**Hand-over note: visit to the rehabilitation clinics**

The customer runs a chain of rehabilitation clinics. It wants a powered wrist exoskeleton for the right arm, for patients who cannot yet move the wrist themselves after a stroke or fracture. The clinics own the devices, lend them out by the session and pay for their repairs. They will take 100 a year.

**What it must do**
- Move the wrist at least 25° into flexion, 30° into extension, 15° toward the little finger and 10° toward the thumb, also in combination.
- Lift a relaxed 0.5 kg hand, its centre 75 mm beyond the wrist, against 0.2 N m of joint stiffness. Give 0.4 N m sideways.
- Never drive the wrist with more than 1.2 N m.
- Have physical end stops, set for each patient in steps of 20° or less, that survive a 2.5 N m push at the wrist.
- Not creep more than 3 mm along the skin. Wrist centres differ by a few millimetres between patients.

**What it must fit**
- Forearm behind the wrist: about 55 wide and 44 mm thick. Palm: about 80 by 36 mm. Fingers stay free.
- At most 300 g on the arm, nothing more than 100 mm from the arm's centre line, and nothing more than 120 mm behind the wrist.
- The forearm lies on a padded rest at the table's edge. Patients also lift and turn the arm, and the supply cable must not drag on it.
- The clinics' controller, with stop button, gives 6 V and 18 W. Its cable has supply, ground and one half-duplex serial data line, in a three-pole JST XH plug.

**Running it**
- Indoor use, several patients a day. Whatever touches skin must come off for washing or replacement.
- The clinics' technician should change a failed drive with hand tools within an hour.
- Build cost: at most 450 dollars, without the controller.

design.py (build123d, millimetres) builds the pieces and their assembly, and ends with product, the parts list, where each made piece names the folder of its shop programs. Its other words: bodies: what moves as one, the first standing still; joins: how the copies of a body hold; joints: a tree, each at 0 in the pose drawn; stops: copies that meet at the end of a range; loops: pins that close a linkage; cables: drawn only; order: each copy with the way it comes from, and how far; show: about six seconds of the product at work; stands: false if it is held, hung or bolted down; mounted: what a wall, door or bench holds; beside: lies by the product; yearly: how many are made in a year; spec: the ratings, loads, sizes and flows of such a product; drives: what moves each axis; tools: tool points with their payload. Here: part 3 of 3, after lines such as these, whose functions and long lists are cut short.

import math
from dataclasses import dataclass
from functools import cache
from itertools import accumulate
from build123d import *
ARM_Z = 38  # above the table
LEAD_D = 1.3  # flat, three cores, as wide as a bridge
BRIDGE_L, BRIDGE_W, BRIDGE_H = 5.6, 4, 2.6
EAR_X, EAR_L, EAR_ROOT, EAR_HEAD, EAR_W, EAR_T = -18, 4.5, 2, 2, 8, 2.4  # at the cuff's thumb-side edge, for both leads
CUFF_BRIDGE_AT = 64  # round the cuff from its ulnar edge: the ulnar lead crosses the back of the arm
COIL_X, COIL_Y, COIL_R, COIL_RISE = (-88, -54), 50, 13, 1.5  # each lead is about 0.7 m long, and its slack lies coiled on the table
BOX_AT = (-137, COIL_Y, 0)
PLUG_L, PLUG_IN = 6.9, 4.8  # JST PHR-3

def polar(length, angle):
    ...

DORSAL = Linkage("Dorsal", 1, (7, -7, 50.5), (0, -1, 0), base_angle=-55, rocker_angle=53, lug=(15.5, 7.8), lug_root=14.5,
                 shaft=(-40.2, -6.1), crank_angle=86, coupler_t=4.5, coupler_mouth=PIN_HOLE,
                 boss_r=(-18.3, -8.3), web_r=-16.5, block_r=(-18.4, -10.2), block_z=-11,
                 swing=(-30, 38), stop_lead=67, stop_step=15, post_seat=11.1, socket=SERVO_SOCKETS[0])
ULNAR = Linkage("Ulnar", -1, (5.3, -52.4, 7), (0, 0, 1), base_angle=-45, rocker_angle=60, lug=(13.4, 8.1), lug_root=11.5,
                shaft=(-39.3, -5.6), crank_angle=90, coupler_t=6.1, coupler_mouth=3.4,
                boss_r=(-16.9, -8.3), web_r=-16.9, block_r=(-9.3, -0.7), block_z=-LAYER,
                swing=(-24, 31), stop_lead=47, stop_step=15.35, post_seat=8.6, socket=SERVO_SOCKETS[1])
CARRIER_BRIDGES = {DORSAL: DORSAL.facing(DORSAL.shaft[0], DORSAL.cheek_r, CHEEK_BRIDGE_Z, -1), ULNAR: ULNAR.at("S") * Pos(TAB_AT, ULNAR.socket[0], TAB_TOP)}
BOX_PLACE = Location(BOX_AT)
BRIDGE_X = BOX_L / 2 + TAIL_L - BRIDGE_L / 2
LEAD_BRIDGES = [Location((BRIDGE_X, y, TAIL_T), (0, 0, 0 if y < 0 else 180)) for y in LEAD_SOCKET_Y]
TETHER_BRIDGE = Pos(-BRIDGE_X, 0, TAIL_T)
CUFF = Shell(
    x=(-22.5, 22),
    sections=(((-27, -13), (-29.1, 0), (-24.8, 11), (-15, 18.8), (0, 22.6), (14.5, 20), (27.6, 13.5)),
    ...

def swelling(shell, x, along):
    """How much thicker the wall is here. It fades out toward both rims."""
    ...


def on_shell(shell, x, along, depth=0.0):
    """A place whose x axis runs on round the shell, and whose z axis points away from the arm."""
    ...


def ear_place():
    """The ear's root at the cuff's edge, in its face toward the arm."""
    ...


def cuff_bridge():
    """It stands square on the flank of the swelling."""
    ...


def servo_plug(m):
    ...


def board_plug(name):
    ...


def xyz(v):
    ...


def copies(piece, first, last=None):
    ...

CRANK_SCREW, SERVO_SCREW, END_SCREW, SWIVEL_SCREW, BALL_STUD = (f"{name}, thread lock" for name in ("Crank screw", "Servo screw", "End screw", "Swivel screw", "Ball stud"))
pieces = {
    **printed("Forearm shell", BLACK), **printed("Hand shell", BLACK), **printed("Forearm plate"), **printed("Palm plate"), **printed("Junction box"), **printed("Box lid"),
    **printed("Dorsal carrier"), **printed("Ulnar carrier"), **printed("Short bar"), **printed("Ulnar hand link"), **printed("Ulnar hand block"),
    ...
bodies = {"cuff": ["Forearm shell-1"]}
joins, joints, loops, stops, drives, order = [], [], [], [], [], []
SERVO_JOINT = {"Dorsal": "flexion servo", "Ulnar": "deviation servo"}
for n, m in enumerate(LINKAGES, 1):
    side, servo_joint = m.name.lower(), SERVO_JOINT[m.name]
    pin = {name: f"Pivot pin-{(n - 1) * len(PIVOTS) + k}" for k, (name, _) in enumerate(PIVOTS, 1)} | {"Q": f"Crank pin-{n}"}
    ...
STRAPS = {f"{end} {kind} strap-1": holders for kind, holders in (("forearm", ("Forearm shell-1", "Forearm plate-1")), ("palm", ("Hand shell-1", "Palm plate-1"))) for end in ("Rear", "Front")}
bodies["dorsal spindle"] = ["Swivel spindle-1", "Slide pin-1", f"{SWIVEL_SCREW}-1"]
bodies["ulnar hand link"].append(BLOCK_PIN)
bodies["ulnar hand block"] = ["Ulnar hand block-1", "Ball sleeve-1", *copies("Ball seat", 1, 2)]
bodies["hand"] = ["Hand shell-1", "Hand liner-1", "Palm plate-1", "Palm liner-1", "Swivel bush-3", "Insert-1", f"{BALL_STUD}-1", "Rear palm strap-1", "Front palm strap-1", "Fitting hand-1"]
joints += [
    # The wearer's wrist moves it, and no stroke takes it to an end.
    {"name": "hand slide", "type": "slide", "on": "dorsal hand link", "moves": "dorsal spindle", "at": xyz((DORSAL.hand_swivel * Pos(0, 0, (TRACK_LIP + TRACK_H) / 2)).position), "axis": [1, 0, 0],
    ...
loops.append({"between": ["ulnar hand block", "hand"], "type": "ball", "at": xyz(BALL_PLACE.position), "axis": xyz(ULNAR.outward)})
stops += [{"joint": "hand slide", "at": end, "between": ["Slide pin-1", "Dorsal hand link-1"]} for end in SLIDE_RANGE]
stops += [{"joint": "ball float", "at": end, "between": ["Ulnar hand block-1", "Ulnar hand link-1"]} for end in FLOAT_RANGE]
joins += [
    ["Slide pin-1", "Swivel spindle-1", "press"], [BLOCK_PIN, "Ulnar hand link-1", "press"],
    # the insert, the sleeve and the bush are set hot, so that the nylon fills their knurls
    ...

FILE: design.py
order += [
    {"group": "board", "steps": [{"put": ["Junction board-1"]}, {"put": ["Tether socket-1", *copies("Lead socket", 1, 2)], "from": [0, 0, 1], "travel": 10}]},
    {"group": "box", "steps": [
        {"put": ["Junction box-1"]},
        {"put": ["@board"], "from": [0, 0, 1], "travel": 20},
        {"put": ["Box lid-1"], "from": [0, 0, 1], "travel": 15},
        {"put": copies("Lid screw", 1, 2), "from": [0, 0, -1], "travel": 20},
    ]},
    {"group": "plate", "steps": [{"put": ["Forearm plate-1"]}, {"put": ["Plate liner-1"], "from": [0, -0.4, 0.92], "travel": 30}]},
    {"group": "palm", "steps": [{"put": ["Palm plate-1"]}, {"put": ["Palm liner-1"], "from": [0, 0, 1], "travel": 30}]},
    {"group": "hand side", "steps": [
        {"put": ["Hand shell-1"]},
        {"put": ["Swivel bush-3"], "from": [0, 0, 1], "travel": 15},
        {"put": ["Insert-1"], "from": [0, -1, 0], "travel": 10},
        {"put": ["@ulnar linkage"], "from": [0, -1, 0], "travel": 20},  # a key through the block's hole holds the ball stud straight, and screws it in
    ]},
    {"put": ["Forearm shell-1"]},
    {"put": ["Dorsal post pin-1"], "from": [0, 0, -1], "travel": 30},
    {"put": ["Ulnar post pin-1"], "from": [0, 1, 0], "travel": 30},
    {"put": ["@hand side"], "from": [0, -1, 0], "travel": 30},
    {"put": ["E-clip-2"], "from": [0, 0, 1], "travel": 20},
    {"put": ["@dorsal linkage"], "from": [0, 0, 1], "travel": 30},
    {"put": ["E-clip-1"], "from": [0, -1, 0], "travel": 20},
    {"put": [f"{SWIVEL_SCREW}-1"], "from": [0, 0, -1], "travel": 25},
    {"put": copies("Lead plug", 1, 2), "from": [-1, 0, 0], "travel": 14},
    {"put": ["@box"], "from": [0, 1, 0], "travel": 40},
    {"put": copies("Lead plug", 3, 4), "from": [1, 0, 0], "travel": 14},
    {"put": ["Tether plug-1"], "from": [-1, 0, 0], "travel": 14},
    {"put": ["Forearm liner-1", "Hand liner-1"], "from": [0, 0.64, -0.77], "travel": 40},
    {"put": ["Fitting forearm-1"], "from": [0, 0.64, -0.77], "travel": 70},
    {"put": ["Fitting hand-1"], "from": [1, 0, 0], "travel": 70},
    {"put": ["@plate"], "from": [0, 0.4, -0.92], "travel": 40},
    {"put": ["@palm"], "from": [0, 0, -1], "travel": 30},
    {"put": list(STRAPS), "in_place": "threaded"},
    {"put": [*copies("Cable tie", 1, 6), "Cuff tie-1"], "in_place": "tied"},
]

# Electrics. The controller, its 6 V 5 A supply, a 3 A fuse and the latching stop button are in a box of their own, within the free hand's reach
#   +6V, 3 A at most: supply - fuse - stop button (normally closed, so it cuts both drives) - tether - J1.2 on the junction board.
#   GND: J1.1. DATA: J1.3, a half-duplex serial bus at 5 V that carries goals out, and angle, current and temperature back.
#   Flexion servo, 1.5 A peak: J1.2 - resettable fuse F1 - J2 - dorsal lead, tied to the box, the cuff's ear and its carrier.
#   Deviation servo, 1.5 A peak: J1.2 - resettable fuse F2 - J3 - ulnar lead, tied to the box, the cuff's ear, the back of the cuff and its carrier.
#   Each servo's bridge driver and potentiometer are in its case. Each lead has three cores of AWG 24 and a keyed plug at both ends. No lead runs under the arm or a servo.
#   There is no brake: without power the wrist turns the servos back.
#   F1 and F2 hold 1.5 A, and 1.2 A at 50 C, over the 0.95 A of the highest torque limit, 0.7 N m in flexion. They trip at 3 A, and guard only against a shorted lead or servo.
#   A stall is met in the servo: its driver limits the current to the torque limit, and it lets go after 2 s of stall, and at a case of 45 C.
#   If either servo lets go or fails to answer, the controller cuts both, and they stay off until they are started again by hand.
#   At each start, and after the stop button, the controller writes both torque limits, and reads them back before either servo may drive.
#   In deviation the hand turns 0.55 to 0.6 times as far as the crank, so the controller lowers that limit by the crank's angle, to 0.5 N m at the wrist beside friction.
#   Peaks and loads are a stall with no limit set.


def way(body, point, direction):
    return [body, xyz(point), xyz(Vector(direction).normalized())]


def plug_end(body, place, leaving):
    """Where a lead leaves a plug's back, or enters it."""
    return way(body, (place * Pos(0, 0, PLUG_L - PLUG_IN)).position, Plane(place).z_dir * (1 if leaving else -1))


def by_arm(x, y, z):
    return Vector(x, y, z + ARM_Z)


def tied(body, bridge, direction):
    along = Plane(bridge).x_dir
    return way(body, (bridge * Pos(0, 0, BRIDGE_H + LEAD_D / 2)).position, along * math.copysign(1, along.dot(Vector(direction))))


def ear(along, layer):
    """The ulnar lead lies on the ear."""
    return way("cuff", (ear_place() * Pos(along, 0, EAR_T + (layer + 0.5) * LEAD_D)).position, -Plane(ear_place()).x_dir)


def over_cuff(along):
    place = on_shell(CUFF, EAR_X, along, -LEAD_D - swelling(CUFF, EAR_X, along))
    return way("cuff", place.position, -Plane(place).x_dir)


def coil(sense, z, rise):
    """Three turns of an oval, from the start of a straight to the next end. sense is 1 against the clock."""
    stations = [(COIL_X[0], -90), (COIL_X[1], -90), (COIL_X[1], 0), (COIL_X[1], 90), (COIL_X[0], 90), (COIL_X[0], 180)]
    return [way("cuff", Vector(x, COIL_Y, z + rise * k / len(stations)) + polar(COIL_R, sense * angle), polar(1, sense * (angle + 90)))
            for k, (x, angle) in enumerate(3 * stations + stations[:2])]


cables = [
    {"d": LEAD_D, "finish": "black rubber", "through": [
        plug_end("cuff", board_plug("J2"), True),
        tied("cuff", BOX_PLACE * LEAD_BRIDGES[0], (1, 0, 0)),
        *coil(1, 7.2, COIL_RISE),
        way("cuff", by_arm(-32, 47, -12), (0.5, 0.1, 0.85)),
        way("cuff", by_arm(-21, 43.5, 4), (0.25, -0.4, 0.85)),
        ear(EAR_L + EAR_HEAD, 1),
        ear(0, 1),
        way("cuff", by_arm(-15, 22, 21.5), (0.1, -0.6, 0.8)),
        way("dorsal carrier", by_arm(-22, 17.5, 26.8), (-1, 0, 0)),
        tied("dorsal carrier", CARRIER_BRIDGES[DORSAL], (-1, 0, 0)),
        way("dorsal carrier", by_arm(-50, 17.5, 26.8), (-1, 0, 0)),
        way("dorsal carrier", by_arm(-57, 19, 33), (0, 0.25, 1)),
        plug_end("dorsal carrier", servo_plug(DORSAL), False),
    ]},
    {"d": LEAD_D, "finish": "black rubber", "through": [
        plug_end("cuff", board_plug("J3"), True),
        tied("cuff", BOX_PLACE * LEAD_BRIDGES[1], (1, 0, 0)),
        *coil(-1, 5.5, -COIL_RISE),
        way("cuff", by_arm(-26, 43, -28), (0.6, 0, 0.8)),
        way("cuff", by_arm(-18, 41, 2), (0, -0.3, 0.95)),
        ear(EAR_L + EAR_HEAD, 0),
        ear(0, 0),
        tied("cuff", cuff_bridge(), (0, -1, 0)),
        over_cuff(CUFF_BRIDGE_AT - 16),
        over_cuff(CUFF_BRIDGE_AT - 30),
        over_cuff(CUFF_BRIDGE_AT - 40),
        way("ulnar carrier", by_arm(-29, -31.5, -3), (-1, -0.1, -0.2)),  # from the cuff's tie to the tab it hangs free, and takes up the swivel
        way("ulnar carrier", by_arm(-61, -33, -5), (-1, -0.05, 0)),
        way("ulnar carrier", by_arm(-65.5, -37.4, -5.6), (0, -1, -0.15)),
        way("ulnar carrier", by_arm(-61, -41.8, -6.25), (1, 0, 0)),
        tied("ulnar carrier", CARRIER_BRIDGES[ULNAR], (1, 0, 0)),
        plug_end("ulnar carrier", servo_plug(ULNAR), False),
    ]},
    {"d": LEAD_D, "finish": "black rubber", "through": [  # the tether, which goes on to the controller
        plug_end("cuff", board_plug("J1"), True),
        tied("cuff", BOX_PLACE * TETHER_BRIDGE, (-1, 0, 0)),
        way("cuff", (BOX_AT[0] - BRIDGE_X - 24, BOX_AT[1], LEAD_D / 2), (-1, 0, 0)),
    ]},
]


def pose(flexion_rocker, deviation_rocker, ball, slide):
    return {"flexion servo": DORSAL.crank_turn(flexion_rocker), "deviation servo": ULNAR.crank_turn(deviation_rocker), "ball float": ball, "hand slide": slide}


product = {
    "name": "Wrist rehabilitation exoskeleton",
    "yearly": 100,
    "pieces": pieces,
    "bodies": bodies,
    "joins": joins,
    "joints": joints,
    "loops": loops,
    "stops": stops,
    "drives": drives,
    "tools": [{"on": "Fitting hand-1", "at": [110, 3, ARM_Z + 4], "payload_kg": 0.5}],  # the wearer's hand
    "order": order,
    "show": [
        {"move": pose(37, 4, -11, -6), "seconds": 0.9},
        {"move": pose(0, 0, 0, 0), "seconds": 0.8},
        {"move": pose(-29, 3, -8.5, 4.7), "seconds": 0.7},
        {"move": pose(0, 0, 0, 0), "seconds": 0.7},
        {"move": pose(0, 30, -11.5, -1.4), "seconds": 0.7},
        {"move": pose(0, 0, 0, 0), "seconds": 0.7},
        {"move": pose(0, -23, 20, -0.4), "seconds": 0.7},
        {"move": pose(0, 0, 0, 0), "seconds": 0.7},
    ],
    "stands": False,  # it is used with the cuff and the hand past the end of an arm rest, where hand and ulnar servo can swing down
    "mounted": ["Forearm shell-1"],  # the wearer's forearm holds it, by the straps
    "beside": ["Junction box-1"],  # only its leads join it to the cuff
    "cables": cables,
    # Loads and watts: the wearer's wrist stalls both servos.
    "spec": {"grams": 283, "volts": 6, "watts": 18, "loads": [{"joint": name, "newton_metres": 1.1} for name in SERVO_JOINT.values()]},
}
